## Background
Server operators change failed drives while the machine runs. They need a 2.5-inch hot-swap drive tray: it carries one SAS or SATA drive into a front bay, where the drive's own connector plugs into the backplane. The maker assembles in-house and buys from moulders, machine shops, die casters, extruders, sheet-metal and stamping firms, spring makers, platers, printers and fastener stockists.

## Goals
- Swap from the front without tools. Seating takes at most 20 N of hand force; one finger releases the tray with at most 10 N and 3 mm of travel.
- The tray is driven in over the last 4 mm and pushed out by 4 mm, against a connector force of up to 40 N.
- It stays locked against a 20 N pull on its handle.
- Both backplane status LEDs can be read separately at the front.
- An 8 W drive is cooled at 15 K air rise, with at least 20% of the front open.
- The server's shield continues across the tray: contact on all four sides before the connector mates, vent holes at most 6 mm across.
- The drive does not rattle.
- Mass without drive: at most 80 g.

## Constraints
- 200,000 a year.
- Drives to SFF-8201: 69.85 ±0.25 mm wide, 100.45 long, 7 to 15 high; M3 side holes 3.0 above the base, 14.0 and 90.6 from the connector end. Screws may enter 3.0 mm, less in 7 mm drives.
- Bay: 77.5 mm clear width, trays stacked at 16 ±0.2 mm. From 30 mm behind its face, guides leave 11 mm of height at the left wall and 13.5 at the right; an inverted tray must not enter.
- The left wall has a cutout, 10 mm long, starting 4.5 mm behind the bay's face.
- The mated drive's connector end lies 134.2 mm behind that face. The front stands at most 5 mm proud.
- LEDs: 131 mm behind the face, 36.5 mm right of centre, 7.8 and 10.6 mm above the tray's underside.
- Plastic pieces over 2 g: UL 94 V-0.

The designer's answer:

Sizes are in mm: x from the front face rearward, y to the left of centre, z up from the underside.

## What the bay leaves over
A 15 high drive at a 16 pitch leaves 1 mm for everything above and below it. I make the tray 15.5 high and set the drive's base at z = 0.5. A floor would have half a millimetre, so there is none: two rails and a cross wall in front of the drive.

Across the bay, 77.5 less the widest drive, 70.1, leaves 3.7 a side. The rails take 3.15 and 0.55 stays as running gap. The left rail is 10.5 high and the right 13.1, so the right one cannot enter the 11 mm guide upside down.

Seated, the bay's face is at x = 3.8 and the connector end at x = 138, where the rails end.

The loads are 40 N at the connector, 20 N from a hand on the handle, and the screws that pull the rails onto the drive.

## Choices weighed

| Question | Option | Verdict |
|---|---|---|
| Frame | 1 mm steel sheet | The screw head is 1.2 deep and would stand out; pads and light paths need a second carrier |
| | Die-cast aluminium | About 21 g against 52 g, but zinc casts the small slots and grooves more readily and its dies last longer; 80 g allows it |
| | **Die-cast zinc** | Chosen: rails, wall, grooves and countersinks in one piece |
| Seating | Straight push | 40 N, twice the hand limit |
| | **Lever with toes in the bay's cutout** | Chosen: at most about 6 N at the hand for the connector |
| Release | Hook fixed to a sliding button | It moves along the lever's pull, so it never leaves the lip |
| | Tilting button | Hardly works when pressed near its hinge |
| | **Sliding button and separate pawl** | Chosen: works wherever it is pressed |
| Lights | LEDs in the tray | Need wiring and another hot-plug contact |
| | **Light pipes in the right rail** | Chosen: no circuit |

## Getting 4 mm of draw from a lever
The pin stands at x = 7.7, y = 34, and the bay wall is 4.75 outside it. Toes of 7 mm radius draw the tray in by √(7² − 4.75²) − 0.6 = 4.5. At 6.5 radius the draw would be 3.8, too little. Opened to 60 degrees, the knuckles' fronts push on the bay's face and move the tray out by about 4.8.

The lever's free end is 55.4 from the pin. With 4 mm still to go, the toes stand 39 degrees from shut and move the tray by 8.5 per radian, so the connector costs the hand 40 × 8.5 / 55.4 = 6.1 N. The toes' faces push askew there, with 40 / cos 39° = 51 N. If one toe takes all of it, its root sees 51 × 3.4 / 11.5 mm³ = 15 MPa. A 20 N pull at the end puts 20 × 47 / 43 mm³ = 22 MPa into the last vent column; two ribs behind the vents' webs carry most of it. Both are low for PC-ABS.

## A latch that pulls straight
The pawl is a bell crank, with arms of 15.2 to the hook and 15.35 to the button's blade. The hook therefore moves sideways about as far as the button moves in. It overlaps the lever's lip by 1.5, so it lets go at 1.5 of the button's 2.1 stroke and ends nearly 0.6 clear.

The lip pulls almost through the pawl's pivot, with a small offset that closes the hook. A 20 N pull at the handle gives 20 × 55.4 / 47.2 = 23.5 N there, about 20 MPa in the pawl's shank. The button spring pushes in line with the blade, with 3 N at rest and 5 N at full stroke.

## Holding any drive in the standard
The rails are 70.1 apart. The screws pull them onto the drive, metal to metal. Four soft pads stand 0.1 proud of their pockets and are squeezed flush; their outer bumps, 0.5 proud, nearly fill the gap to the bay with the widest drive, but stand 0.3 clear with the narrowest. The front holes are oblong by 2.

An M3 × 6 screw, length +0 −0.6, has its head 0.05 below the rail's face and enters the drive by 6 + 0.05 − 3.15 = 2.9 at most, 2.3 at least. That can damage a 7 mm drive, which allows less than 3.0. Four M3 × 5, to the same tolerance, are packed for these drives and enter by 5 + 0.05 − 3.15 = 1.9 at most, 1.3 at least.

## Air, shield and light through one front
The drive needs 8 / (1.2 × 1005 × 15) = 0.44 l/s. The lever has 36 vents of 3 square, 316 mm² or 27% of the front, so the air passes at 1.4 m/s.

Behind the housing, a 0.08 stainless panel lies against the cross wall. Its 27 holes are 4.9 across the rounded corners. Four arches reach up to the next tray, a sole lies flush below for the tray underneath, and a finger presses on each bay wall. The left finger crosses the bay's cutout, so its loop lies inside the tray's width and a ramp leads out of it.

The pipes are 1.2 square, in grooves 2.25 deep with metal between them. Their tightest bend has a radius of 22, 18 times their thickness.

## Pieces and processes at 200,000 a year

| Piece | Material | Process | What it asks |
|---|---|---|---|
| Frame | Zinc | Hot-chamber die casting, three slides | 6.3 degrees of draft on the sides, as the casting lies tilted so that slides reach the rails' inner faces |
| Housing, lever, button | PC-ABS V0 | Injection moulding with slides | Vents and stroke along the pull, even walls |
| Pawl | Acetal | Injection moulding | Parted through its flat arms |
| Light pipes, 2 | Acrylic | Injection moulding, polished tool | Even section, gentle bends |
| Pads, 4 | TPE | Injection moulding | Parted through the middle |
| Shield spring | Stainless 301, 0.08 | Progressive stamping | Inside radii of 0.6 and more |
| Pivot pin | Stainless 304 | Heading, knurled neck | Stepped diameters |
| Lever and button springs | Stainless 301 | Wire forming and coiling | Preload when fitted |

Bought: two 2.2 × 8 tapping screws, four M3 × 6 and four M3 × 5 countersunk drive screws, and a printed bag for each set of four.

## Closing it up from behind
1. Snap the pads into the rails from inside; lay the shield spring on the cross wall.
2. Slide the light pipes in from the front.
3. Fit the button, pawl and button spring to the housing.
4. Slide the housing on. Its funnels guide the pipes into their windows, and the cross wall shuts the pawl's slots.
5. Drive the two screws from behind.
6. Place the lever and its spring, and press in the pin.
7. Pack the drive screws loose, each set in its own bag: the M3 × 5 marked "7 mm drives", the M3 × 6 "drives over 7 mm".

## Check against the brief

| Target | Verdict |
|---|---|
| Swap without tools | Met for the tray: by hand, with button and lever; screwing a drive into it beforehand takes a screwdriver |
| Bay width and pitch | Met: 76.4 over the rails, 15.5 high; the soft bumps, at 77.4, leave only 0.05 a side; arches and fingers give way |
| Front at most 5 proud | Met: 4.1 at the button's rib |
| Connector end, cutout, guides, keying | Met: 138 − 3.8 = 134.2; toes at 8.3 − 3.8 = 4.5; rails 10.5 in 11 and 13.1 in 13.5; inverted, 13.1 against 11 |
| Drive sizes | Length met, 2 clear of the gussets; width open, as the narrowest strains the rails to about their yield, and to be tested at both limits |
| Screw entry | Over 7 high, 2.9 of 3.0, so rail, countersink and screw head must be held to 0.1 between them; these screws can damage 7 mm drives, so a marked set of four M3 × 5 is packed for them: before release, its entry of only 1.3 to 1.9 must be checked against these drives' limit and its hold tested |
| Draw in and push out 4 | Push out met, about 4.8. Draw in 4.5 when centred, but √(7² − 5.3²) − 0.6 = 3.97 against the right wall, just missed: the toes must be longer |
| Seating at most 20 N | To be tested; about 10 N estimated, with the latch's ramp |
| Release 10 N, 3 mm | Travel met, 2.1; force to be tested, about 5 N at the middle and 7 to 9 N near an edge |
| Lock holds 20 N | To be tested; stresses are low |
| Lights | Separate paths; brightness to be tested |
| Cooling | Open area met, 27%; temperature rise to be tested |
| Vent holes at most 6 | Met: 4.9 |
| Contact before mating | Side walls met: the right from about 20 before the end, the left again from 5.7, once past the cutout. Above, to be tested: the arches reach the next tray's metal sole only about 4 before the end, without margin, so the sole must start further forward. Below, to be tested too: the cross wall meets the lower tray's arches about 6 before |
| No rattle | To be tested with the narrowest drive; may need higher bumps |
| 80 g | Met: about 70 g, of which the frame is about 52 |
| V-0 | Housing and lever are of V-0 material; its rating at walls of 1.2 and less is to be confirmed |
| 200,000 a year | The processes suit it; cavities and cycle times to be worked out |

Weak spots still open:
- The widest drive has no clearance between the rails and must squeeze the pads as it goes in.
- The narrowest bends each rail in by 0.25 over about 20. With a rigid root that is 3 × 85,000 × 3.15 × 0.25 / (2 × 20²) = 250 MPa, around zinc's yield. The gussets stiffen part of that length and the windows weaken the root, so the peak may be higher; the gussets must be shortened and the rails thinned between the wall and the front screws, then tested for a set.
- The arches reach an estimated 1,290 MPa at the smallest gap, 0.3, above the minimum yield of full-hard strip, about 965, so they must be made lower or longer, then tested for a set.
- Between each side finger, 3.6 high, and the next tray's, a slit 16 − 3.6 = 12.4 long has no contact. That is twice what a vent hole may be: unless the buyer allows it, more fingers are needed.

design.py (build123d, millimetres) builds the pieces and their assembly, and ends with product, the parts list, where each made piece names the folder of its shop programs. Its other words: bodies: what moves as one, the first standing still; joins: how the copies of a body hold; joints: a tree, each at 0 in the pose drawn; after: joints that move first; holds_by: the pair that keeps a setting, or hand, or load; flexible: thin and springy; stops: copies that meet at the end of a range; followers: pushed along until they touch; springs: their two ends; order: each copy with the way it comes from, and how far; show: about six seconds of the product at work; beside: lies by the product; part_of: the larger machine; yearly: how many are made in a year; spec: the ratings, loads, sizes and flows of such a product; tools: tool points with their payload.

FILE: design.py
"""Hot-swap tray for a 2.5-inch drive. x runs from the front face to the rear, y to the left, z up."""
from math import cos, radians, sin, sqrt, tan

from build123d import *


WIDTH, HEIGHT, DEPTH = 76.4, 15.5, 24.5  # of the plastic front
SIDE, MID = WIDTH / 2, HEIGHT / 2
EDGE, PLAY = 0.4, 0.2
DRAFT, VENT_DRAFT, CAST_DRAFT, SLIDE_DRAFT = 0.6, 1, 1.5, 6.3  # degrees
LEAN, CAST_LEAN = tan(radians(DRAFT)), tan(radians(CAST_DRAFT))

# EMI spring. A finger is a list of (straight run, bend angle, inside radius)
STRIP_T = 0.08
BEND_R, CLIP_R = 0.6, 0.9  # across and along the rolling direction
PANEL_Y, PANEL_Z = 36, (BEND_R + STRIP_T + 0.1, 14.6)
PIPE_NOTCH, TONGUE_NOTCH = (-33.6, 6.6, 12), (3.5, 1.3)  # y, z0, z1; half width, height
ARCHES = [(-28.5, 15), (-9.4, 12.4), (9.4, 12.4), (28.5, 15)]  # y, width
ARCH = [(0.3, 50, BEND_R), (0.5, 65, 6), (1.8, 60, BEND_R), (0.2, 0, 0)]
ARCH_SLOT, ARCH_SLOT_X = 1.8, (17.3, 24.1)
SOLE_X = 16.5  # the sole lies flush under the housing, where the next tray's arches land
SOLE = [(0.1, -90, BEND_R), (DEPTH - BEND_R - SOLE_X, 0, 0)]
CLIP = [(0.25, -90, CLIP_R), (1.8, 90, CLIP_R), (0.2, 90, CLIP_R), (0.6, 25, CLIP_R), (0.2, -50, CLIP_R), (0.3, 55, 1.5), (2.4, 0, 0)]
# The left finger crosses the bay's slot for the toes, so its loop lies inside the tray's width and a ramp leads out of it
LEFT_CLIP = [CLIP[0], (0.2, -45, CLIP_R), (0.6, 100, CLIP_R), (0.2, 100, CLIP_R), (2.5, 45, 1.5), (3.6, 0, 0)]
CLIP_Z = (2, 5.6)
AIR_HOLE, AIR_R, AIR_PITCH, AIR_Z, AIR_ROWS = (4.4, 3.4), 0.8, (4.9, 3.8), 7.3, 3
AIR_FIELDS = [(-18.8, 2), (-6.2, 2), (13.5, 5)]  # y, columns; the cross wall has a window behind each

# Frame. It takes a drive to SFF-8201: 69.85 +-0.25 wide, M3 side holes 14 and 90.6 from the connector end
LENGTH, DRIVE_GAP = 138, 70.1
INNER = DRIVE_GAP / 2
RAIL_T = SIDE - INNER
HOLE_X, HOLE_Z = (LENGTH - 90.6, LENGTH - 14), 3.5
HOLE_D, SINK_D, HOLE_FLOAT = 3.3, 5.5, 2
LEFT_H, RIGHT_H = 10.5, 13.1
TIP_X, TINE_X, LEFT_TAPER, TIP_R, TIP_LEAD = 133.5, 137.2, 2.4, 3, 1
LEFT_BEVEL = 0.6
RIGHT_TIP = [(TINE_X, 2.6), (TINE_X, 6.7), (TIP_X, 6.9), (TIP_X, 8.4), (TINE_X, 8.1), (LENGTH, 9.2), (TINE_X, 10.3),
             (TIP_X, 10), (TIP_X, 11.3), (TINE_X, 11.5), (TINE_X, 12.8), (135.5, RIGHT_H)]  # notches in line with the pipes
WALL_X, WALL_BACK = DEPTH + STRIP_T, 27.5
GUSSET_Y, GUSSET_X = -32.4, (30.3, 35.5)
PIPE_WINDOW, FINGER_WINDOW = (DEPTH - 1, 38.2, 6.65, 11.75), (WALL_BACK, 36.2, 2, 6)  # x0, x1, z0, z1
RELIEF, RELIEF_DEPTH = (DEPTH - 1, 28.7, 1.7, 5.8), 2  # the side fingers' tips sink into it
TONGUE_W, TONGUE_L, TONGUE_T, STUB = 6.5, 1.5, 1.1, 0.6  # it centres the housing; its end is the gate, with room for a stub
FIXINGS, FIXING_D = [(-28.5, 11), (28.5, 11)], 2.5  # y, z of the housing screws

# Damping pads: the screws seat the rails on the drive and squeeze the pads flush into their pockets; their bumps bear on the bay
PAD_X, PAD_Z = (62.7, 107.2), 4.2
PAD, NECK, CAP = (16, 5), (8.7, 2.6), (9.7, 3.6)
PAD_T, CAP_SUNK, BUMP_H, VALLEY_D, VALLEY_SUNK, VALLEY_PITCH = 0.4, 0.9, 0.5, 2.6, 0.2, 3.6
PAD_PROUD, PAD_POCKET, PAD_SUNK, PAD_TAPER = 0.1, (16.8, 5.4), 0.5, 30
PAD_SEAT = (11, 4.4)  # the pad bears on this alone, so that its ends give way beside the screws

# Light pipes, upper and lower
LENS, LENS_L, LENS_Y, LENS_Z = 1.6, 1.5, -35.1, (11.1, 2.4)
BRIDGE_X, BRIDGE_SLOT_L = (63.4, 107.7), 7
PIPE, GROOVE, BRIDGE_L, BRIDGE_T, LUG = 1.2, 1.5, 6.7, 0.75, 1.2
PIPE_Y, PIPE_Z = -INNER - BRIDGE_T - GROOVE / 2, (10.6, 7.8)
JOG_X, DIP_X, LUG_X = (25, 37.5), (4, 25), DEPTH - 0.3 - LUG / 2
FUNNEL_L, FUNNEL_ANGLE, LEDGE_BEVEL, PIPE_BEVEL = 1.5, 30, 1.1, 0.15  # lead-ins for the pipes

# Housing
PLATE_T, FACE_X, FACE_BACK = 2, 12.3, 13.8
FACE_COLUMNS, SLOT_COLUMNS = range(2, 9), range(9)  # square vents above; slots below them
BLOCK_X, COLUMN_Y, SLANT_Y = 4.1, -33.2, -22.7  # the 45 degree seam meets the front at SLANT_Y
PIVOT, EAR_ROOT_Y, EAR_TIP_Y = (7.7, 34), 22.3, 31.2
EAR_R = SIDE - PIVOT[1]
POCKET_X, POCKET_Z, POCKET_GAP, REBATE_X = 14.2, 14.3, 0.5, 23
WELL_X, WELL_Z, REBATE_Z = 17.8, 11.3, 13.5  # the arches' tips sink into wells, and their roots are free to lean
SOLE_RECESS = 0.1
NOTCH_X, NOTCH_Z = 20, (1.6, 6)
EJECTOR_MARKS, MARK_DEPTH = [(16.5, 6.4, 4), (10.4, 2, 2.8), (22.7, 11.5, 2)], 0.1  # x, z, diameter
SKIN, CEILING, CHAMBER_Y, TOE_ROOM_X, STOP_Y = 1.2, 12.5, -34, 15, 31
BOSS_D, PILOT_D, PILOT_L, FIXING_L = 4.8, 1.85, 6, 8
LATCH_WINDOW = (-21.6, -8, 2.4, HEIGHT - 2.4)  # y0, y1, z0, z1

# Lever
FRONT_T, FRONT_H, FLANGE_T, FLANGE_X, WING_Y, SEAM, HEEL = 2, 15.2, 1.3, 3.1, -2, 0.8, 1.5
FRONT_LOW, FRONT_TOP = MID - FRONT_H / 2, MID + FRONT_H / 2
VENT, VENT_R, VENT_PITCH, VENT_Y, VENT_COLUMNS, VENT_ROWS = 3, 0.5, 3.9, 25.6, 12, 3
LABEL, LABEL_Y, LABEL_DEPTH, DIMPLE_D, DIMPLE_DEPTH = (8, 13.8), 33.4, 0.5, 5, 0.5
OPEN = 60  # degrees
OVERTRAVEL = 0.6  # degrees past shut, so that the pawl always drops in
# The bay's wall has a slot 4.5 behind its mouth. The toes draw the tray in by 4.6 on the slot's edge,
# and the knuckles' fronts push it out by 5 on the mouth's edge
KNUCKLE_Z, KNUCKLE_R, KNUCKLE_T, KNUCKLE_ROOT_Y, TOE_R, TOE_X = PLATE_T + 0.3, 3.2, 3.3, 27.4, 7, 8.3
SPAR_T, SPAR_X, YOKE_Y = 1.15, (10, 6), (27.6, 29.6)  # two ribs behind the vents' webs, tied to the knuckles by a yoke
WEB_Y, WEB_T, WEB_X = VENT_Y - 9.5 * VENT_PITCH, 1.4, 9.2  # the web that joins the wings and carries the lip
TENON_X, TENON_LEAD, TENON_PLAY = (12.8, 14.5), 1.3, 0.15  # its end holds the shut lever level in the latch window
LATCH_Z, LIP_X, LIP_H, LIP_LAND, LIP_RAMP, CATCH, CATCH_PLAY, CLEAR = 6, 7.6, 5.4, 0.6, 3.6, 1.5, 0.06, 0.3
HOOK_Y = WEB_Y - WEB_T / 2 - CLEAR
LIP_Y = HOOK_Y - CATCH
WIRE, COIL_R, COIL_PITCH, COIL_TURNS, LEG_SPREAD = 0.45, 1.6, 0.5, 6, {1: 25, -1: 45}  # its torsion spring
COIL_WRAP = 360 * COIL_TURNS + 180 - sum(LEG_SPREAD.values())
COIL_H = COIL_PITCH * COIL_WRAP / 360
COIL_Z = MID - COIL_H / 2

# Button. It slides straight in, and its blade rocks the pawl off the lever's lip
BUTTON_Y, RIB_W, RIB_H = (COLUMN_Y + PLAY, SLANT_Y), 1.4, 0.3
STROKE, PUSH_Y = BLOCK_X - FRONT_T, sum(BUTTON_Y) / 2
KEY, KEY_X = (-24.3, -22.9, 12.4, 14.4), 7  # y0, y1, z0, z1; it runs in a groove of the top plate
BLADE, BLADE_X, SLEEVE_X, SLEEVE_W = (PUSH_Y - 0.8, PUSH_Y + 0.8, 1.5, 8.3), 17.3, 16.9, 4.2
LEG_Y, LEG_T, LEG_H, BARB, BARB_L = 4.4, 1.3, 4, 0.65, 2  # two snap legs, so far to each side of the blade

# Pawl. The lip pulls along its hook through its trunnions, so it can't cam out; it lets go 1.5 into the button's stroke
HUB_D, TRUNNION_D, ROCK = 3.4, 2.2, 8.5  # ROCK: degrees
ROCKER = (DEPTH - (HUB_D + PLAY) / 2, -12.5)
PAWL_T, SHANK_W, NOSE_X, SEAT_X, SEAT_D, POST_D, POST_L = 3, 2.5, 4.2, 19.1, 4.4, 3, 2
SPRING_D, SPRING_WIRE, SPRING_L, CUP_D = 4.2, 0.45, 7.2, 4.8  # the button spring stands in a cup of the cross wall

# Pivot pin. The neck's knurl is 0.2 larger than drawn and bites into the top plate
PIN_D, PIN_L, PIN_HEAD_D, PIVOT_PLACE = 2.2, 15.3, 2.8, Location((*PIVOT, HEIGHT))
PIN_HEAD_H, PIN_STEP, PRESS = 0.6, 0.1, 0.015

# Drive screws, M3 x 6 countersunk, length +0 -0.6. With the rails seated on the drive,
# they enter it by less than the 3 that SFF-8201 allows in drives over 7 high
SCREW_D, SCREW_L, SCREW_HEAD_D, SCREW_RIM = 3, 6, 4.8, 0.3
SHORT_SCREW_L, SHORT_SCREW_SHIFT = 5, -5  # a second set, for drives 7 high; it stands beside the first
SCREW_PLACES = [(-36, -6), (-30, -12), (-24.5, -16), (-21.5, -21.5)]


def polar(origin, along, angle, across=0):
    """The point so far along, and to the left of, a ray from origin."""
    c, s = cos(radians(angle)), sin(radians(angle))
    return origin[0] + along * c - across * s, origin[1] + along * s + across * c


def span(u0, u1, v0, v1, mode=Mode.ADD):
    with Locations(((u0 + u1) / 2, (v0 + v1) / 2)):
        Rectangle(u1 - u0, v1 - v0, mode=mode)


def side_plane(y):
    """A sketch in x and z, which extrudes toward -y."""
    return Plane.XZ.offset(-y)


def fixing_holes(d):
    with Locations(*FIXINGS):
        Circle(d / 2)


def air_holes():
    """The middles of the EMI panel's vents, as y and z."""
    return [(y + p.position.X, AIR_Z + p.position.Y) for y, columns in AIR_FIELDS for p in GridLocations(*AIR_PITCH, columns, AIR_ROWS).local_locations]


def vents(columns, z=MID, rows=VENT_ROWS, height=VENT):
    for column in columns:
        with Locations((VENT_Y - column * VENT_PITCH, z)), GridLocations(0, VENT_PITCH, 1, rows):
            RectangleRounded(VENT, height, VENT_R)


def wall_section():
    return [(WALL_X, 0), (WALL_BACK, 0), (WALL_BACK - HEIGHT * CAST_LEAN, HEIGHT), (WALL_X, HEIGHT)]


def pipe_grooves():
    """The two grooves in the right rail's inner face, broken by the bridges that keep the pipes in"""
    with BuildPart() as grooves:
        with BuildSketch(side_plane(-INNER - BRIDGE_T - GROOVE)):
            for z in PIPE_Z:
                span(JOG_X[1], TIP_X + 0.5, z - GROOVE / 2, z + GROOVE / 2)
            with Locations(*[(x, MID) for x in BRIDGE_X]):
                Rectangle(BRIDGE_L, HEIGHT, mode=Mode.SUBTRACT)
        extrude(amount=-BRIDGE_T - GROOVE, taper=-SLIDE_DRAFT)
    return grooves.part


def pad_pockets(side):
    """In the inner face of the left (1) or right (-1) rail; the right ones run from its lower edge into the groove, round the bridges"""
    with BuildPart() as pockets:
        with BuildSketch(side_plane(side * INNER)):
            for x, bridge in zip(PAD_X, BRIDGE_X):
                if side > 0:
                    with Locations((x, PAD_Z)):
                        SlotOverall(*PAD_POCKET)
                else:
                    span(x - PAD_POCKET[0] / 2, x + PAD_POCKET[0] / 2, -PAD_SUNK, PIPE_Z[1] - PIPE / 2)
                    foot = BRIDGE_L / 2 - 2 * PAD_SUNK
                    span(bridge - foot, bridge + foot, PAD_Z + PAD_POCKET[1] / 2, HEIGHT, mode=Mode.SUBTRACT)
        extrude(amount=-side * PAD_SUNK, taper=PAD_TAPER)
    return pockets.part


def gusset(height):
    with BuildPart() as block:
        with BuildSketch():
            Polygon((WALL_X, -INNER), (WALL_X, GUSSET_Y), (GUSSET_X[0], GUSSET_Y), (GUSSET_X[1], -INNER))
        extrude(amount=height)
        draft(block.faces().sort_by(Axis.Y)[-1], Plane.XY, SLIDE_DRAFT + 0.5)
    return block.part


def drive_holes(d):
    """The front hole is oblong."""
    with Locations((HOLE_X[0], HOLE_Z)):
        SlotCenterToCenter(HOLE_FLOAT, d)
    with Locations((HOLE_X[1], HOLE_Z)):
        Circle(d / 2)


def make_frame():
    with BuildPart() as frame:
        # Rails; their unlike heights key the tray in its bay
        with BuildSketch(side_plane(-INNER)) as right:
            Polygon((WALL_X, 0), (TIP_X - 2, 0), *RIGHT_TIP, (WALL_X, RIGHT_H))
            fillet(right.vertices().filter_by(lambda v: v.X > TIP_X - 3 and v.Y < HOLE_Z), TIP_R)
        extrude(amount=RAIL_T, taper=SLIDE_DRAFT)
        fillet(frame.faces().sort_by(Axis.Y)[0].edges().filter_by(Axis.X).sort_by(Axis.Z)[-1], EDGE)
        with BuildSketch(side_plane(INNER)) as left:
            Polygon((WALL_X, 0), (TIP_X, 0), (LENGTH, LEFT_TAPER), (LENGTH, LEFT_H - LEFT_TAPER), (TIP_X, LEFT_H), (WALL_X, LEFT_H))
            fillet(left.vertices().group_by(Axis.X)[-1], TIP_R / 3)
        extrude(amount=-RAIL_T, taper=SLIDE_DRAFT)
        chamfer(frame.faces().sort_by(Axis.Y)[-1].edges().filter_by(Axis.X).sort_by(Axis.Z)[-1], LEFT_BEVEL)
        with BuildSketch():
            Polygon((TIP_X + 0.5, SIDE), (LENGTH, SIDE - TIP_LEAD), (LENGTH, SIDE))
            mirror(about=Plane.XZ)
        extrude(amount=HEIGHT, both=True, mode=Mode.SUBTRACT)
        # Cross wall, with a gusset to each rail; in the right one the pipes step inward
        with BuildSketch(side_plane(SIDE)):
            Polygon(*wall_section())
        extrude(amount=2 * SIDE)
        fillet(frame.edges().filter_by(Axis.X).group_by(Axis.Z)[-1], EDGE)
        add([gusset(RIGHT_H), gusset(LEFT_H).mirror(Plane.XZ)])
        # Its air windows and screw holes, the spring's cup and the tongue
        with BuildSketch(Plane.YZ.offset(WALL_X)):
            for y, columns in AIR_FIELDS:
                with Locations((y, AIR_Z)):
                    RectangleRounded(columns * AIR_PITCH[0] - PLAY, AIR_ROWS * AIR_PITCH[1] - 2 * PLAY, AIR_R)
            fixing_holes(FIXING_D)
        extrude(amount=WALL_BACK - WALL_X, taper=CAST_DRAFT, mode=Mode.SUBTRACT)
        with BuildSketch(Plane.YZ.offset(WALL_X)):
            with Locations((PUSH_Y, LATCH_Z)):
                Circle(CUP_D / 2)
        extrude(amount=SEAT_X + SPRING_L - WALL_X, taper=SLIDE_DRAFT, mode=Mode.SUBTRACT)
        with BuildSketch():
            span(WALL_X - TONGUE_L, WALL_X, -TONGUE_W / 2, TONGUE_W / 2)
        extrude(amount=TONGUE_T)
        # Windows through the gussets
        for side, window in ((-1, PIPE_WINDOW), (-1, FINGER_WINDOW), (1, FINGER_WINDOW)):
            with BuildSketch(side_plane(side * SIDE)):
                span(*window)
            extrude(amount=side * (SIDE + GUSSET_Y), taper=SLIDE_DRAFT, mode=Mode.SUBTRACT)
        # Light pipe grooves, and the slots through which the die forms their bridges
        add(pipe_grooves(), mode=Mode.SUBTRACT)
        with BuildSketch(side_plane(-INNER - BRIDGE_T)):
            with Locations(*[(x, z) for x in BRIDGE_X for z in PIPE_Z]):
                Rectangle(BRIDGE_SLOT_L, GROOVE)
        extrude(amount=RAIL_T, taper=-SLIDE_DRAFT, mode=Mode.SUBTRACT)
        # On both sides: the finger's relief, the pads' pockets and stepped slots, and the drive's countersunk holes
        for side in (1, -1):
            with BuildSketch(side_plane(side * (SIDE - RELIEF_DEPTH))):
                span(*RELIEF)
            extrude(amount=-side * RELIEF_DEPTH, taper=-SLIDE_DRAFT, mode=Mode.SUBTRACT)
            add(pad_pockets(side), mode=Mode.SUBTRACT)
            for y, size in ((INNER + PAD_SUNK, NECK), (SIDE - CAP_SUNK, (CAP[0] + PLAY, CAP[1] + PLAY))):
                with BuildSketch(side_plane(side * y)):
                    with Locations(*[(x, PAD_Z) for x in PAD_X]):
                        SlotOverall(*size)
                extrude(amount=-side * RAIL_T, taper=-SLIDE_DRAFT, mode=Mode.SUBTRACT)
            with BuildSketch(side_plane(side * INNER)):
                drive_holes(HOLE_D)
            extrude(amount=-side * RAIL_T, taper=-SLIDE_DRAFT, mode=Mode.SUBTRACT)
            with BuildSketch(side_plane(side * SIDE)):
                drive_holes(SINK_D)
            extrude(amount=side * (SINK_D - HOLE_D) / 2, taper=45, mode=Mode.SUBTRACT)
    return frame.part


def make_housing():
    slant = lambda x: (x, SLANT_Y + x)
    with BuildPart() as housing:
        with BuildSketch():
            Polygon((0, -SIDE), (DEPTH, -SIDE), (DEPTH, SIDE), (PIVOT[0], SIDE), (PIVOT[0] - EAR_R, PIVOT[1]), (PIVOT[0] - EAR_R, EAR_TIP_Y),
                    (FACE_X, EAR_ROOT_Y), slant(FACE_X), slant(BLOCK_X), (BLOCK_X, COLUMN_Y + BLOCK_X * LEAN), (0, COLUMN_Y))
            with Locations(PIVOT):
                Circle(EAR_R)
        extrude(amount=HEIGHT)
        fillet(housing.edges().filter_by(lambda e: e.center().Y < 0.01 - SIDE and e.center().X < DEPTH - 1), EDGE)
        # Room between the plates for the lever and the button, and for the toe's swing
        with BuildSketch(Plane.YZ):
            span(COLUMN_Y, SIDE + 1, PLATE_T, HEIGHT - PLATE_T)
        extrude(amount=FACE_X, taper=DRAFT, mode=Mode.SUBTRACT)
        with BuildSketch(Plane.YZ.offset(FACE_X)):
            span(STOP_Y, SIDE + 1, PLATE_T + FACE_X * LEAN, HEIGHT - PLATE_T - FACE_X * LEAN)
        extrude(amount=TOE_ROOM_X - FACE_X, mode=Mode.SUBTRACT)
        # Cored out from the rear; pilot holes, vents and windows
        add(housing_hollow(), mode=Mode.SUBTRACT)
        with BuildSketch(Plane.YZ.offset(DEPTH)):
            fixing_holes(PILOT_D)
        extrude(amount=-PILOT_L, taper=DRAFT, mode=Mode.SUBTRACT)
        with BuildSketch(Plane.YZ.offset(FACE_X)):
            vents(FACE_COLUMNS, MID + VENT_PITCH, 1)
            vents(SLOT_COLUMNS, MID - VENT_PITCH / 2, 1, VENT + VENT_PITCH)
            with Locations(*[(PUSH_Y + side * (LEG_Y - (LEG_T + BARB) / 2), LATCH_Z) for side in (1, -1)]):
                Rectangle(LEG_T + BARB + PLAY, LEG_H + 2 * PLAY)
        extrude(amount=FACE_BACK - FACE_X, taper=VENT_DRAFT, mode=Mode.SUBTRACT)
        with BuildSketch(Plane.YZ):
            lens_holes()
        extrude(amount=LENS_L, mode=Mode.SUBTRACT)
        add([button_guides(), latch_window()], mode=Mode.SUBTRACT)
        # Slots for the pawl's trunnions, which the cross wall shuts, and the notch for the frame's tongue
        with BuildSketch():
            with Locations((DEPTH, ROCKER[1])):
                SlotCenterToCenter(2 * (DEPTH - ROCKER[0]), TRUNNION_D + PLAY)
        extrude(amount=HEIGHT, mode=Mode.SUBTRACT)
        with BuildSketch():
            span(WALL_X - TONGUE_L - STUB, DEPTH, -(TONGUE_W + PLAY) / 2, (TONGUE_W + PLAY) / 2)
        extrude(amount=PLATE_T, mode=Mode.SUBTRACT)
        # Room for the EMI spring's arches, sole and side fingers
        add([arch_pockets(), sole_recess()], mode=Mode.SUBTRACT)
        with BuildSketch(side_plane(-SIDE + SKIN + PLAY), side_plane(SIDE)):
            span(NOTCH_X, DEPTH, *NOTCH_Z)
        extrude(amount=SKIN + PLAY, mode=Mode.SUBTRACT)
        with BuildSketch(side_plane(-SIDE)):
            for x, z, d in EJECTOR_MARKS:
                with Locations((x, z)):
                    Circle(d / 2)
        extrude(amount=-MARK_DEPTH, mode=Mode.SUBTRACT)
        add(PIVOT_PLACE * pin_seat(), mode=Mode.SUBTRACT)
    return housing.part

def pin_seat():
    """Tight on the pin's neck in the top plate, a slip fit in the bottom one"""
    with BuildPart() as seat:
        for size, depth in ((PIN_HEAD_D + PLAY / 2, PIN_HEAD_H), (PIN_D + 2 * PIN_STEP - PRESS, MID), (PIN_D + PLAY / 2, HEIGHT)):
            with BuildSketch():
                Circle(size / 2)
            extrude(amount=-depth)
    return seat.part


def lens_holes():
    with Locations(*[(LENS_Y, z) for z in LENS_Z]):
        Rectangle(LENS + PLAY, LENS + PLAY)

def button_guides():
    """The ways for the button's key and blade."""
    with BuildPart() as guides:
        for (y0, y1, z0, z1), end in ((KEY, KEY_X + STROKE + CLEAR), (BLADE, SLEEVE_X)):
            with BuildSketch(Plane.YZ.offset(BLOCK_X)):
                span(y0 - PLAY / 2, y1 + PLAY / 2, z0 - PLAY / 2, z1 + PLAY / 2)
            extrude(amount=end - BLOCK_X, taper=DRAFT)
    return guides.part


def latch_window():
    """It runs on into the arches' wells, so that the lever's tenon passes under the ceiling"""
    with BuildPart() as window:
        with BuildSketch(Plane.YZ.offset(FACE_X)):
            span(*LATCH_WINDOW)
        extrude(amount=POCKET_X + PLAY - FACE_X, taper=VENT_DRAFT)
    return window.part


def arch_pockets():
    with BuildPart() as pockets:
        for end, rise, taper in ((DEPTH, HEIGHT - POCKET_Z, 0), (WELL_X, WELL_Z - POCKET_Z, VENT_DRAFT)):
            with BuildSketch(Plane.XY.offset(POCKET_Z)):
                for y, width in ARCHES:
                    span(POCKET_X, end, y - width / 2 - POCKET_GAP, y + width / 2 + POCKET_GAP)
            extrude(amount=rise, taper=taper)
        with BuildSketch(Plane.XY.offset(REBATE_Z)):
            span(REBATE_X, DEPTH, -PANEL_Y - POCKET_GAP, PANEL_Y + POCKET_GAP)
        extrude(amount=HEIGHT - REBATE_Z)
    return pockets.part


def sole_recess():
    """With a bevel that clears the sole's bend"""
    with BuildPart() as recess:
        with BuildSketch(side_plane(0)):
            Polygon((SOLE_X - PLAY, 0), (DEPTH, 0), (DEPTH, SOLE_RECESS + BEND_R), (DEPTH - BEND_R, SOLE_RECESS), (SOLE_X - PLAY, SOLE_RECESS))
        extrude(amount=PANEL_Y + PLAY, both=True)
    return recess.part


def housing_hollow():
    """Round the two screw bosses and the blade's sleeve, with the light pipes' chamber running on into the column"""
    with BuildPart() as hollow:
        # The chamber ends in a funnel to each lens hole
        with BuildSketch(Plane.YZ.offset(DEPTH)):
            span(SKIN - SIDE, CHAMBER_Y, SKIN, CEILING)
        extrude(amount=LENS_L - DEPTH, taper=DRAFT)
        with BuildPart(mode=Mode.INTERSECT):
            with BuildSketch(Plane.YZ.offset(LENS_L)):
                lens_holes()
            extrude(amount=FUNNEL_L, taper=-FUNNEL_ANGLE)
            with BuildSketch():
                span(LENS_L + FUNNEL_L, DEPTH, -SIDE, 0)
            extrude(amount=HEIGHT)
        for left, x in ((STOP_Y - SKIN, FACE_BACK), (SIDE - SKIN, TOE_ROOM_X + SKIN)):
            with BuildSketch(Plane.YZ.offset(DEPTH)):
                span(SKIN - SIDE, left, SKIN, CEILING)
            extrude(amount=x - DEPTH, taper=DRAFT)
        chamfer(hollow.edges().sort_by_distance((FACE_BACK, CHAMBER_Y, MID))[0], LEDGE_BEVEL)
        with BuildSketch(Plane.YZ.offset(FACE_BACK)):
            with Locations(*[(y, z + BOSS_D / 2) for y, z in FIXINGS]):
                SlotCenterToCenter(BOSS_D, BOSS_D, rotation=90)
        extrude(amount=DEPTH - FACE_BACK, taper=DRAFT, mode=Mode.SUBTRACT)
        with BuildSketch(Plane.YZ.offset(FACE_BACK)):
            span(PUSH_Y - SLEEVE_W / 2, PUSH_Y + SLEEVE_W / 2, 0, FIXINGS[0][1])
        extrude(amount=SLEEVE_X - FACE_BACK, taper=DRAFT, mode=Mode.SUBTRACT)
    return hollow.part


def drafted_ends(part, x):
    """The part with its top and bottom faces leaning in toward the rear, from x on."""
    with BuildPart() as body:
        add(part)
        draft(body.faces().filter_by(Plane.XY), Plane.YZ.offset(x), DRAFT)
    return body.part


def make_lever():
    end_y, blunt = SLANT_Y + SEAM, 0.5
    wing_x = FACE_X  # rounded back, its tip meets the housing at the end of the overtravel
    toe_back = lambda along: polar(PIVOT, along, OPEN, STOP_Y - PIVOT[1])  # lies on the housing's shoulder when open
    with BuildPart() as lever:
        with BuildSketch(Plane.XY.offset(FRONT_LOW)) as plan:
            Polygon((0, end_y + blunt), (blunt, end_y + blunt), (wing_x, end_y + wing_x), (FLANGE_X, WING_Y), (FLANGE_X, SIDE - HEEL), (FLANGE_X - HEEL, SIDE), (0, SIDE))
            fillet(plan.vertices().sort_by(Axis.X)[-1], 1)
        extrude(amount=FRONT_H)
        draft(lever.faces().filter_by(Plane.XY), Plane.YZ, DRAFT)
        chamfer(lever.faces().sort_by(Axis.X)[0].edges(), EDGE)
        with BuildSketch(Plane.YZ.offset(FRONT_T)):
            span(-SIDE, SIDE + 1, FRONT_LOW + FLANGE_T, FRONT_TOP - FLANGE_T)
        extrude(amount=FACE_X, taper=-DRAFT, mode=Mode.SUBTRACT)
        with BuildSketch(Plane.YZ):
            vents(range(VENT_COLUMNS))
        extrude(amount=FRONT_T, taper=VENT_DRAFT, mode=Mode.SUBTRACT)
        with BuildSketch(Plane.YZ):
            with Locations((LABEL_Y, MID)):
                Rectangle(*LABEL)
        extrude(amount=LABEL_DEPTH, mode=Mode.SUBTRACT)
        ball = (DIMPLE_D**2 / 4 + DIMPLE_DEPTH**2) / (2 * DIMPLE_DEPTH)
        with Locations((LABEL_DEPTH + DIMPLE_DEPTH - ball, LABEL_Y, MID)):
            Sphere(ball, rotation=(0, 90, 0), mode=Mode.SUBTRACT)
        # Two knuckles, each with a toe for the bay's wall
        toe_l = sqrt(TOE_R**2 - (STOP_Y - PIVOT[1]) ** 2)
        with BuildSketch(mode=Mode.PRIVATE) as knuckle:
            with BuildLine():
                toe = (TOE_X, PIVOT[1] + sqrt(TOE_R**2 - (TOE_X - PIVOT[0]) ** 2))
                Polyline(toe, (TOE_X, PIVOT[1] + KNUCKLE_R), (1, PIVOT[1] + KNUCKLE_R), (1, KNUCKLE_ROOT_Y),
                         (SPAR_X[0] + PLAY, KNUCKLE_ROOT_Y + PLAY), toe_back(0), toe_back(toe_l))
                RadiusArc(toe_back(toe_l), toe, -TOE_R)
            make_face()
            fillet(knuckle.vertices().sort_by_distance((TOE_X, PIVOT[1] + KNUCKLE_R))[0], 0.6)
        for z in (KNUCKLE_Z, HEIGHT - KNUCKLE_Z - KNUCKLE_T):
            add(drafted_ends(extrude(knuckle.sketch.moved(Pos(0, 0, z)), KNUCKLE_T, mode=Mode.PRIVATE), FRONT_T))
        with Locations(PIVOT):
            Hole((PIN_D + PLAY) / 2)
        # The spars carry the hand's force to the yoke between the knuckles
        for z in (MID - VENT_PITCH / 2, MID + VENT_PITCH / 2):
            with BuildSketch(Plane.XY.offset(z - SPAR_T / 2), mode=Mode.PRIVATE) as spar:
                Polygon((FRONT_T, WEB_Y), (SPAR_X[1], WEB_Y), (SPAR_X[0], YOKE_Y[0] + PLAY), (FRONT_T, YOKE_Y[0] + PLAY))
            add(drafted_ends(extrude(spar.sketch, SPAR_T, mode=Mode.PRIVATE), FRONT_T))
        with BuildSketch(Plane.YZ.offset(FRONT_T)):
            span(*YOKE_Y, KNUCKLE_Z + KNUCKLE_T / 2, HEIGHT - KNUCKLE_Z - KNUCKLE_T / 2)
        extrude(amount=SPAR_X[0] - FRONT_T, taper=DRAFT)
        # The web from wing to wing, with its tenon and the lip that the pawl catches
        with BuildPart() as web:
            wing, rise = (FRONT_H - FLANGE_T) / 2, MID - LATCH_WINDOW[2] - TENON_PLAY
            half = [(FRONT_T, wing), (WEB_X, wing), (WEB_X, rise), (TENON_X[0], rise), (TENON_X[1], rise - TENON_LEAD)]
            with BuildSketch(side_plane(WEB_Y)):
                Polygon(*[(x, MID - z) for x, z in half], *[(x, MID + z) for x, z in reversed(half)])
            extrude(amount=WEB_T / 2, both=True)
            draft(web.faces().filter_by(Plane.XZ), Plane.YZ.offset(FRONT_T), DRAFT)
        with BuildSketch(Plane.XY.offset(LATCH_Z)):
            Polygon((LIP_X, WEB_Y), (LIP_X, LIP_Y), (LIP_X + LIP_LAND, LIP_Y), (LIP_X + LIP_LAND + LIP_RAMP, WEB_Y))
        extrude(amount=LIP_H / 2, both=True)
    return lever.part


def make_button():
    right, left = BUTTON_Y
    with BuildPart() as button:
        # The face with its raised rib; its top edge follows the seam
        with BuildSketch(Plane.YZ):
            span(right, left, FRONT_LOW, FRONT_TOP)
        extrude(amount=FRONT_T)
        chamfer(button.faces().sort_by(Axis.X)[0].edges().filter_by(lambda e: e.center().Y < left - RIB_W), PLAY)
        with BuildSketch(Plane.YZ.offset(PLAY)):
            span(left - RIB_W, left, FRONT_LOW, FRONT_TOP)
        extrude(amount=-RIB_H - PLAY)
        with BuildSketch(Plane.XY.offset(FRONT_TOP)):
            Polygon((PLAY, left), (FRONT_T, left), (FRONT_T, left + FRONT_T - PLAY))
        extrude(amount=-FLANGE_T)
        # The key that shows behind the face, and the blade
        for section, end in ((KEY, KEY_X), (BLADE, BLADE_X)):
            with BuildSketch(Plane.YZ.offset(FRONT_T)):
                span(*section)
            extrude(amount=end - FRONT_T, taper=DRAFT)
        fillet(button.faces().sort_by(Axis.X)[-1].edges().filter_by(Axis.Z), 0.5)
        # The legs' barbs lie behind the housing's wall
        tip = FACE_BACK + BARB_L
        leg = [(FRONT_T, LEG_Y - LEG_T), (tip, LEG_Y - LEG_T + PLAY), (tip, LEG_Y - PLAY), (FACE_BACK + EDGE, LEG_Y + BARB),
               (FACE_BACK, LEG_Y + BARB), (FACE_BACK, LEG_Y), (FRONT_T, LEG_Y)]
        for side in (1, -1):
            with BuildSketch(Plane.XY.offset(LATCH_Z), mode=Mode.PRIVATE) as plan:
                Polygon(*[(x, PUSH_Y + side * y) for x, y in leg])
            add(drafted_ends(extrude(plan.sketch, LEG_H / 2, both=True, mode=Mode.PRIVATE), FRONT_T))
    return button.part


def make_pawl():
    """A bell crank: one arm lies between the button's blade and the spring, the other hooks the lever's lip"""
    catch, inner = LIP_X - CATCH_PLAY, LIP_Y - CLEAR
    outer = inner - SHANK_W
    with BuildPart() as pawl:
        with BuildSketch(Plane.XY.offset(LATCH_Z)) as plan:
            Polygon((catch, HOOK_Y), (catch - LIP_LAND, HOOK_Y), (NOSE_X, inner - CLEAR), (NOSE_X, outer + 1), (catch, outer), (BLADE_X, outer),
                    (BLADE_X, PUSH_Y), (SEAT_X, PUSH_Y), (SEAT_X, PUSH_Y + CUP_D / 2), (ROCKER[0] + 1, ROCKER[1]), (ROCKER[0], ROCKER[1] + 1), (BLADE_X, inner), (catch, inner))
            fillet(plan.vertices().sort_by_distance((BLADE_X, outer, LATCH_Z))[0], 1)
        extrude(amount=PAWL_T / 2, both=True)
        for d, end in ((SEAT_D, SEAT_X), (POST_D, SEAT_X + POST_L)):
            with BuildSketch(Plane.YZ.offset(BLADE_X)):
                with Locations((PUSH_Y, LATCH_Z)):
                    Circle(d / 2)
            extrude(amount=end - BLADE_X)
        chamfer(pawl.edges().filter_by(GeomType.CIRCLE).sort_by(Axis.X)[-1], EDGE)
        # The hub fills the housing's height, and its trunnions run in floor and ceiling
        for shoulder, end in ((SKIN + PLAY, SOLE_RECESS + PLAY), (CEILING - PLAY, POCKET_Z - PLAY)):
            for d, z0, z1 in ((HUB_D, LATCH_Z, shoulder), (TRUNNION_D, shoulder, end)):
                with BuildSketch(Plane.XY.offset(z0)):
                    with Locations(ROCKER):
                        Circle(d / 2)
                extrude(amount=z1 - z0, taper=DRAFT)
    return pawl.part


def ribbon(start, heading, steps):
    """The section of a bent strip."""
    with BuildSketch() as section:
        with BuildLine():
            for run, angle, radius in steps:
                start = PolarLine(start, run, heading) @ 1
                if angle:
                    start = JernArc(start, polar((0, 0), 1, heading), radius + STRIP_T / 2, angle) @ 1
                    heading += angle
        trace(line_width=STRIP_T)
    return section.sketch


def make_emi_spring():
    middle = DEPTH + STRIP_T / 2
    with BuildPart() as spring:
        with BuildSketch(Plane.YZ.offset(DEPTH)):
            span(-PANEL_Y, PANEL_Y, *PANEL_Z)
            span(-PANEL_Y, *PIPE_NOTCH, mode=Mode.SUBTRACT)
            span(-TONGUE_NOTCH[0], TONGUE_NOTCH[0], 0, TONGUE_NOTCH[1], mode=Mode.SUBTRACT)
        extrude(amount=STRIP_T)
        with BuildSketch(Plane.YZ.offset(DEPTH)):
            with Locations(*air_holes()):
                RectangleRounded(*AIR_HOLE, AIR_R)
            with Locations((PUSH_Y, LATCH_Z)):
                Circle(CUP_D / 2)
            fixing_holes(FIXING_D)
        extrude(amount=STRIP_T, mode=Mode.SUBTRACT)
        # The sole, to each side of the frame's tongue
        with BuildSketch(side_plane(PANEL_Y), side_plane(-TONGUE_NOTCH[0])):
            add(ribbon((middle, PANEL_Z[0]), -90, SOLE))
        extrude(amount=PANEL_Y - TONGUE_NOTCH[0])
        # Four slotted arches
        for y, width in ARCHES:
            with BuildSketch(side_plane(y)):
                add(ribbon((middle, PANEL_Z[1]), 90, ARCH))
            extrude(amount=width / 2, both=True)
            with BuildSketch(Plane.XY.offset(PANEL_Z[1])):
                span(*ARCH_SLOT_X, y - ARCH_SLOT / 2, y + ARCH_SLOT / 2)
            extrude(amount=HEIGHT, mode=Mode.SUBTRACT)
        # A hairpin finger at each side
        with BuildSketch(Plane.XY.offset(CLIP_Z[0])):
            add(ribbon((middle, -PANEL_Y), -90, LEFT_CLIP))
            mirror(about=Plane.XZ, mode=Mode.REPLACE)
            add(ribbon((middle, -PANEL_Y), -90, CLIP))
        extrude(amount=CLIP_Z[1] - CLIP_Z[0])
    return spring.part


def s_curve(xs, levels, ends=(LENS_L, TIP_X)):
    """A line along x that steps from one level to another by two arcs."""
    start, end = zip(xs, levels)
    half = (sum(xs) / 2, sum(levels) / 2)
    with BuildLine() as curve:
        Line((ends[0], levels[0]), start)
        TangentArc(start, half, tangent=(1, 0))
        TangentArc(end, half, tangent=(-1, 0))
        Line(end, (ends[1], levels[1]))
    return curve.line


def make_light_pipe(which):
    lens_z, z = LENS_Z[which], PIPE_Z[which]
    plan, elevation = s_curve(JOG_X, (LENS_Y, PIPE_Y)), s_curve(DIP_X, (lens_z, z))
    with BuildPart() as pipe:
        with BuildSketch():
            trace(plan, PIPE)
        extrude(amount=HEIGHT)
        with BuildSketch(Plane.XZ):
            trace(elevation, PIPE)
        extrude(amount=SIDE, mode=Mode.INTERSECT)
        with Locations((LENS_L / 2, LENS_Y, lens_z)):
            Box(LENS_L, LENS, LENS)
        ends = pipe.edges().group_by(Axis.X)
        chamfer(ends[0] + ends[-1], PIPE_BEVEL)
        # A wedge that seats in the housing's funnel and a lug before the EMI panel trap it
        with BuildSketch(Plane.XY.offset(lens_z)):
            seat = (LENS_L, LENS_Y - LENS / 2)
            crest = polar(seat, 1, -FUNNEL_ANGLE)
            Polygon((LENS_L, LENS_Y), seat, crest, (LENS_L + FUNNEL_L, crest[1]), (LENS_L + FUNNEL_L, LENS_Y))
        extrude(amount=PIPE / 2, both=True)
        with Locations((LUG_X, LENS_Y + LUG, z)):
            Box(LUG, 1.5 * LUG, PIPE)
    return pipe.part


def make_upper_light_pipe():
    return make_light_pipe(0)


def make_lower_light_pipe():
    return make_light_pipe(1)


def make_pad():
    """About the middle of its slot in the rail's inner face; the bumps point to -y."""
    with BuildPart() as pad:
        for size, y, thickness, flare in ((PAD, PAD_PROUD, PAD_T, -PAD_TAPER), (PAD_SEAT, 0, PAD_SUNK, 0),
                                          (NECK, -PAD_SUNK, RAIL_T - PAD_SUNK - CAP_SUNK, SLIDE_DRAFT), (CAP, CAP_SUNK - RAIL_T, CAP_SUNK + BUMP_H, 0)):
            with BuildSketch(side_plane(y)):
                SlotOverall(*size)
            extrude(amount=thickness, taper=-flare)
        fillet(pad.faces().sort_by(Axis.Y)[0].edges(), 0.8)
        fillet(pad.faces().sort_by(Axis.Y)[-1].edges(), 0.15)
        with Locations((0, VALLEY_SUNK - RAIL_T - VALLEY_D / 2, 0)), GridLocations(VALLEY_PITCH, 0, 2, 1):
            Cylinder(VALLEY_D / 2, HEIGHT, mode=Mode.SUBTRACT)
    return pad.part


def pin_profile():
    """Radius and height; the head's top is at z = 0."""
    r, neck, head, c = PIN_D / 2, PIN_D / 2 + PIN_STEP, PIN_HEAD_D / 2, 0.2
    return [(0, -PIN_L), (r - c, -PIN_L), (r, c - PIN_L), (r, -PLATE_T - PIN_STEP), (neck, -PLATE_T), (neck, -PIN_HEAD_H),
            (head, -PIN_HEAD_H), (head, -c), (head - c, 0), (0, 0)]


def make_pivot_pin():
    with BuildPart() as pin:
        with BuildSketch(Plane.XZ):
            Polygon(*pin_profile())
        revolve(axis=Axis.Z)
    return pin.part


def spring_leg(way):
    """Where a leg of the lever spring leaves the coil, and its tip on the lever (-1) or the housing (1), about the pivot."""
    spread = LEG_SPREAD[way]
    root = polar((0, 0), COIL_R, 90 - way * (90 - spread))
    seat = (FACE_X if way > 0 else FRONT_T) - PIVOT[0] - way * WIRE / 2 * cos(radians(spread))
    return root, polar(root, abs(seat - root[0]) / sin(radians(spread)), way * spread - 90)


def make_lever_spring():
    (root, tip), (far_root, far_tip) = spring_leg(1), spring_leg(-1)
    with BuildPart() as spring:
        with BuildSketch(Plane.XY.offset(-WIRE / 2)):
            Circle(COIL_R + WIRE / 2 + 0.01)
            Circle(COIL_R - WIRE / 2 - 0.01, mode=Mode.SUBTRACT)
        extrude(amount=COIL_H + WIRE)
        for a, b, z in ((root, tip, 0.01), (far_root, far_tip, COIL_H - 0.01)):
            leg = Vector(b) - Vector(a)
            with BuildSketch(Plane((*a, z), z_dir=leg)):
                Circle(WIRE / 2)
            extrude(amount=leg.length)
    return spring.part


def make_button_spring():
    with BuildPart() as spring:
        with BuildSketch():
            Circle(SPRING_D / 2)
            Circle(SPRING_D / 2 - SPRING_WIRE, mode=Mode.SUBTRACT)
        extrude(amount=SPRING_L)
    return spring.part


def cross_recess(z, size, depth):
    with Locations((0, 0, z)):
        Box(size, size / 4, 2 * depth, mode=Mode.SUBTRACT)
        Box(size / 4, size, 2 * depth, mode=Mode.SUBTRACT)


def make_housing_screw():
    """Self-tapping pan head screw 2.2 x 8"""
    with BuildPart() as screw:
        with BuildSketch(Plane.XZ):
            Polygon((0, -FIXING_L), (0.2, -FIXING_L), (1.1, 1.76 - FIXING_L), (1.1, 0), (2.1, 0), (2.1, 1.06), (1.4, 1.83), (0, 1.83))
        revolve(axis=Axis.Z)
        cross_recess(1.83, 2, 1)
    return screw.part


def make_drive_screw(length=SCREW_L):
    """Standing on its head."""
    r, head = SCREW_D / 2, SCREW_HEAD_D / 2
    with BuildPart() as screw:
        with BuildSketch(Plane.XZ):
            Polygon((0, 0), (head, 0), (head, SCREW_RIM), (r, SCREW_RIM + head - r), (r, length - 0.4), (r - 0.4, length), (0, length))
        revolve(axis=Axis.Z)
        cross_recess(0, 2.6, 1.2)
    return screw.part


def make_short_drive_screw():
    return make_drive_screw(SHORT_SCREW_L)

if __name__ == "__main__":
    pad, housing_screw, drive_screw, short_drive_screw = make_pad(), make_housing_screw(), make_drive_screw(), make_short_drive_screw()
    assembly = Compound(children=[
        Location() * make_frame(),  # Frame-1
        Location() * make_housing(),  # Housing-1
        Location() * make_lever(),  # Lever-1
        Location() * make_button(),  # Button-1
        Location() * make_emi_spring(),  # EMI spring-1
        Location() * make_upper_light_pipe(),  # Upper light pipe-1
        Location() * make_lower_light_pipe(),  # Lower light pipe-1
        *[Location((x, y, PAD_Z), (0, 0, turn)) * pad for y, turn in ((-INNER, 0), (INNER, 180)) for x in PAD_X],  # Pad
        PIVOT_PLACE * make_pivot_pin(),  # Pivot pin-1
        Location((*PIVOT, COIL_Z)) * make_lever_spring(),  # Lever spring-1
        Location() * make_pawl(),  # Pawl-1
        Location((SEAT_X, PUSH_Y, LATCH_Z), (0, 90, 0)) * make_button_spring(),  # Button spring-1
        *[Location((WALL_BACK - (z - FIXING_D) * CAST_LEAN, y, z), (0, 90, 0)) * housing_screw for y, z in FIXINGS],  # Housing screw
        *[Location(place) * drive_screw for place in SCREW_PLACES],  # Drive screw
        *[Location((x + SHORT_SCREW_SHIFT, y + SHORT_SCREW_SHIFT, 0)) * short_drive_screw for x, y in SCREW_PLACES],  # Short drive screw
    ])

PADS = [f"Pad-{n}" for n in (1, 2, 3, 4)]
DRIVE_SCREWS = [f"{name}-{n}" for name in ("Drive screw", "Short drive screw") for n in (1, 2, 3, 4)]
BLACK = "#2b2c33 plastic"

def leg_tip(way, z):
    x, y = spring_leg(way)[1]
    return [PIVOT[0] + x, PIVOT[1] + y, z]


product = {
    "name": "2.5-inch hot-swap drive tray",
    "yearly": 200000,
    "part_of": "server",
    "pieces": {
        "Frame": {"folder": "frame", "material": "zinc", "finish": "zinc"},
        "Housing": {"folder": "housing", "material": "PC-ABS V0", "finish": BLACK},
        "Lever": {"folder": "lever", "material": "PC-ABS V0", "finish": BLACK},
        "Button": {"folder": "button", "material": "PC-ABS V0", "finish": BLACK},
        "Pawl": {"folder": "pawl", "material": "acetal (POM)", "finish": BLACK},
        "EMI spring": {"folder": "emi_spring", "material": "stainless spring steel 301", "finish": "stainless steel", "flexible": True},
        "Upper light pipe": {"folder": "upper_light_pipe", "material": "acrylic", "finish": "clear"},
        "Lower light pipe": {"folder": "lower_light_pipe", "material": "acrylic", "finish": "clear"},
        "Pad": {"folder": "pad", "material": "TPE", "finish": "black rubber"},
        "Pivot pin": {"folder": "pivot_pin", "material": "stainless steel 304", "finish": "stainless steel"},
        "Lever spring": {"folder": "lever_spring", "material": "stainless spring steel 301", "finish": "stainless steel"},
        "Button spring": {"folder": "button_spring", "material": "stainless spring steel 301", "finish": "stainless steel"},
        "Housing screw": {"bought": "TAPPING 2.2x8"},
        "Drive screw": {"bought": "countersunk cross-recess drive screw M3x6, length +0 -0.6", "material": "steel", "finish": "zinc steel", "grams": 0.35,
                        "threads": [{"male": True, "d": SCREW_D, "pitch": 0.5, "from": [0, 0, 1.5], "to": [0, 0, SCREW_L]}]},
        "Short drive screw": {"bought": "countersunk cross-recess drive screw M3x5, length +0 -0.6", "material": "steel", "finish": "zinc steel", "grams": 0.3,
                              "threads": [{"male": True, "d": SCREW_D, "pitch": 0.5, "from": [0, 0, 1.5], "to": [0, 0, SHORT_SCREW_L]}]},
    },
    "bodies": {"tray": ["Frame-1"], "lever": ["Lever-1"], "button": ["Button-1"], "pawl": ["Pawl-1"]},
    "joins": [["Pivot pin-1", "Housing-1", "press"], ["Button-1", "Housing-1", "snap"], *[[pad, "Frame-1", "snap"] for pad in PADS]],
    "joints": [
        {"name": "button", "type": "slide", "on": "tray", "moves": "button", "at": [BLOCK_X, PUSH_Y, LATCH_Z], "axis": [1, 0, 0], "range": [0, STROKE]},
        {"name": "pawl", "type": "hinge", "on": "tray", "moves": "pawl", "at": [*ROCKER, MID], "axis": [0, 0, 1], "range": [0, ROCK]},
        {"name": "lever", "type": "hinge", "on": "tray", "moves": "lever", "at": [*PIVOT, MID], "axis": [0, 0, -1], "range": [-OVERTRAVEL, OPEN],
         "after": {"button": STROKE}, "holds_by": ["Pawl-1", "Lever-1"]},
    ],
    "followers": [{"joint": "pawl", "between": ["Pawl-1", "Button-1", "Lever-1"], "toward": -1}],
    "stops": [{"joint": "button", "at": 0, "between": ["Button-1", "Housing-1"]}, {"joint": "button", "at": STROKE, "between": ["Button-1", "Housing-1"]},
              {"joint": "lever", "at": -OVERTRAVEL, "between": ["Lever-1", "Housing-1"]}, {"joint": "lever", "at": OPEN, "between": ["Lever-1", "Housing-1"]}],
    "springs": [{"copy": "Button spring-1", "from": ["tray", [SEAT_X + SPRING_L, PUSH_Y, LATCH_Z]], "to": ["pawl", [SEAT_X, PUSH_Y, LATCH_Z]]},
                {"copy": "Lever spring-1", "from": ["tray", leg_tip(1, COIL_Z)], "to": ["lever", leg_tip(-1, COIL_Z + COIL_H)]}],
    "beside": DRIVE_SCREWS,
    "order": [
        {"put": ["Frame-1"]},
        {"put": PADS[:2], "from": [0, 1, 0], "travel": 10},
        {"put": PADS[2:], "from": [0, -1, 0], "travel": 10},
        {"put": ["EMI spring-1"], "from": [-1, 0, 0], "travel": 10},
        {"put": ["Upper light pipe-1", "Lower light pipe-1"], "from": [-1, 0, 0], "travel": 125},
        {"group": "front", "steps": [
            {"put": ["Housing-1"]},
            {"put": ["Button-1"], "from": [-1, 0, 0], "travel": 20},
            {"put": ["Pawl-1"], "from": [1, 0, 0], "travel": 22},
            {"put": ["Button spring-1"], "from": [1, 0, 0], "travel": 10}]},
        {"put": ["@front"], "from": [-1, 0, 0], "travel": 30},
        {"put": ["Housing screw-1", "Housing screw-2"], "from": [1, 0, 0], "travel": 12},
        {"put": ["Lever-1"], "path": [[0, CATCH + CLEAR, 0], [-25, 0, 0]]},
        {"put": ["Lever spring-1"], "from": [0, 1, 0], "travel": 20},
        {"put": ["Pivot pin-1"], "from": [0, 0, 1], "travel": 18},
        {"put": DRIVE_SCREWS, "from": [0, 0, 1], "travel": 10},
    ],
    "show": [{"move": {"button": STROKE}, "seconds": 0.7}, {"move": {"lever": 20}, "seconds": 0.5}, {"move": {"button": 0}, "seconds": 0.4},
             {"move": {"lever": OPEN}, "seconds": 1.3}, {"move": {"lever": 8}, "seconds": 1.8}, {"move": {"lever": 0}, "seconds": 1}],
    "spec": {
        "mates": [["Frame-1", "drive 2.5 bay"]],
        "swap": {"pull": [-1, 0, 0], "grip": "Lever-1", "release": "button", "tools": False},
        "air": {"in": [-1, 0, 0], "watts": 8, "rise": 15},  # the drive's heat; the tray itself uses no power
        "loads": [{"on": "Lever-1", "newtons": 40, "way": [1, 0, 0], "at": [TOE_X, SIDE + 1, KNUCKLE_Z + KNUCKLE_T / 2]},  # mating the drive's connector
                  {"joint": "lever", "newtons": 20}],  # a hand at its tip
        "grams": 70,
    },
}
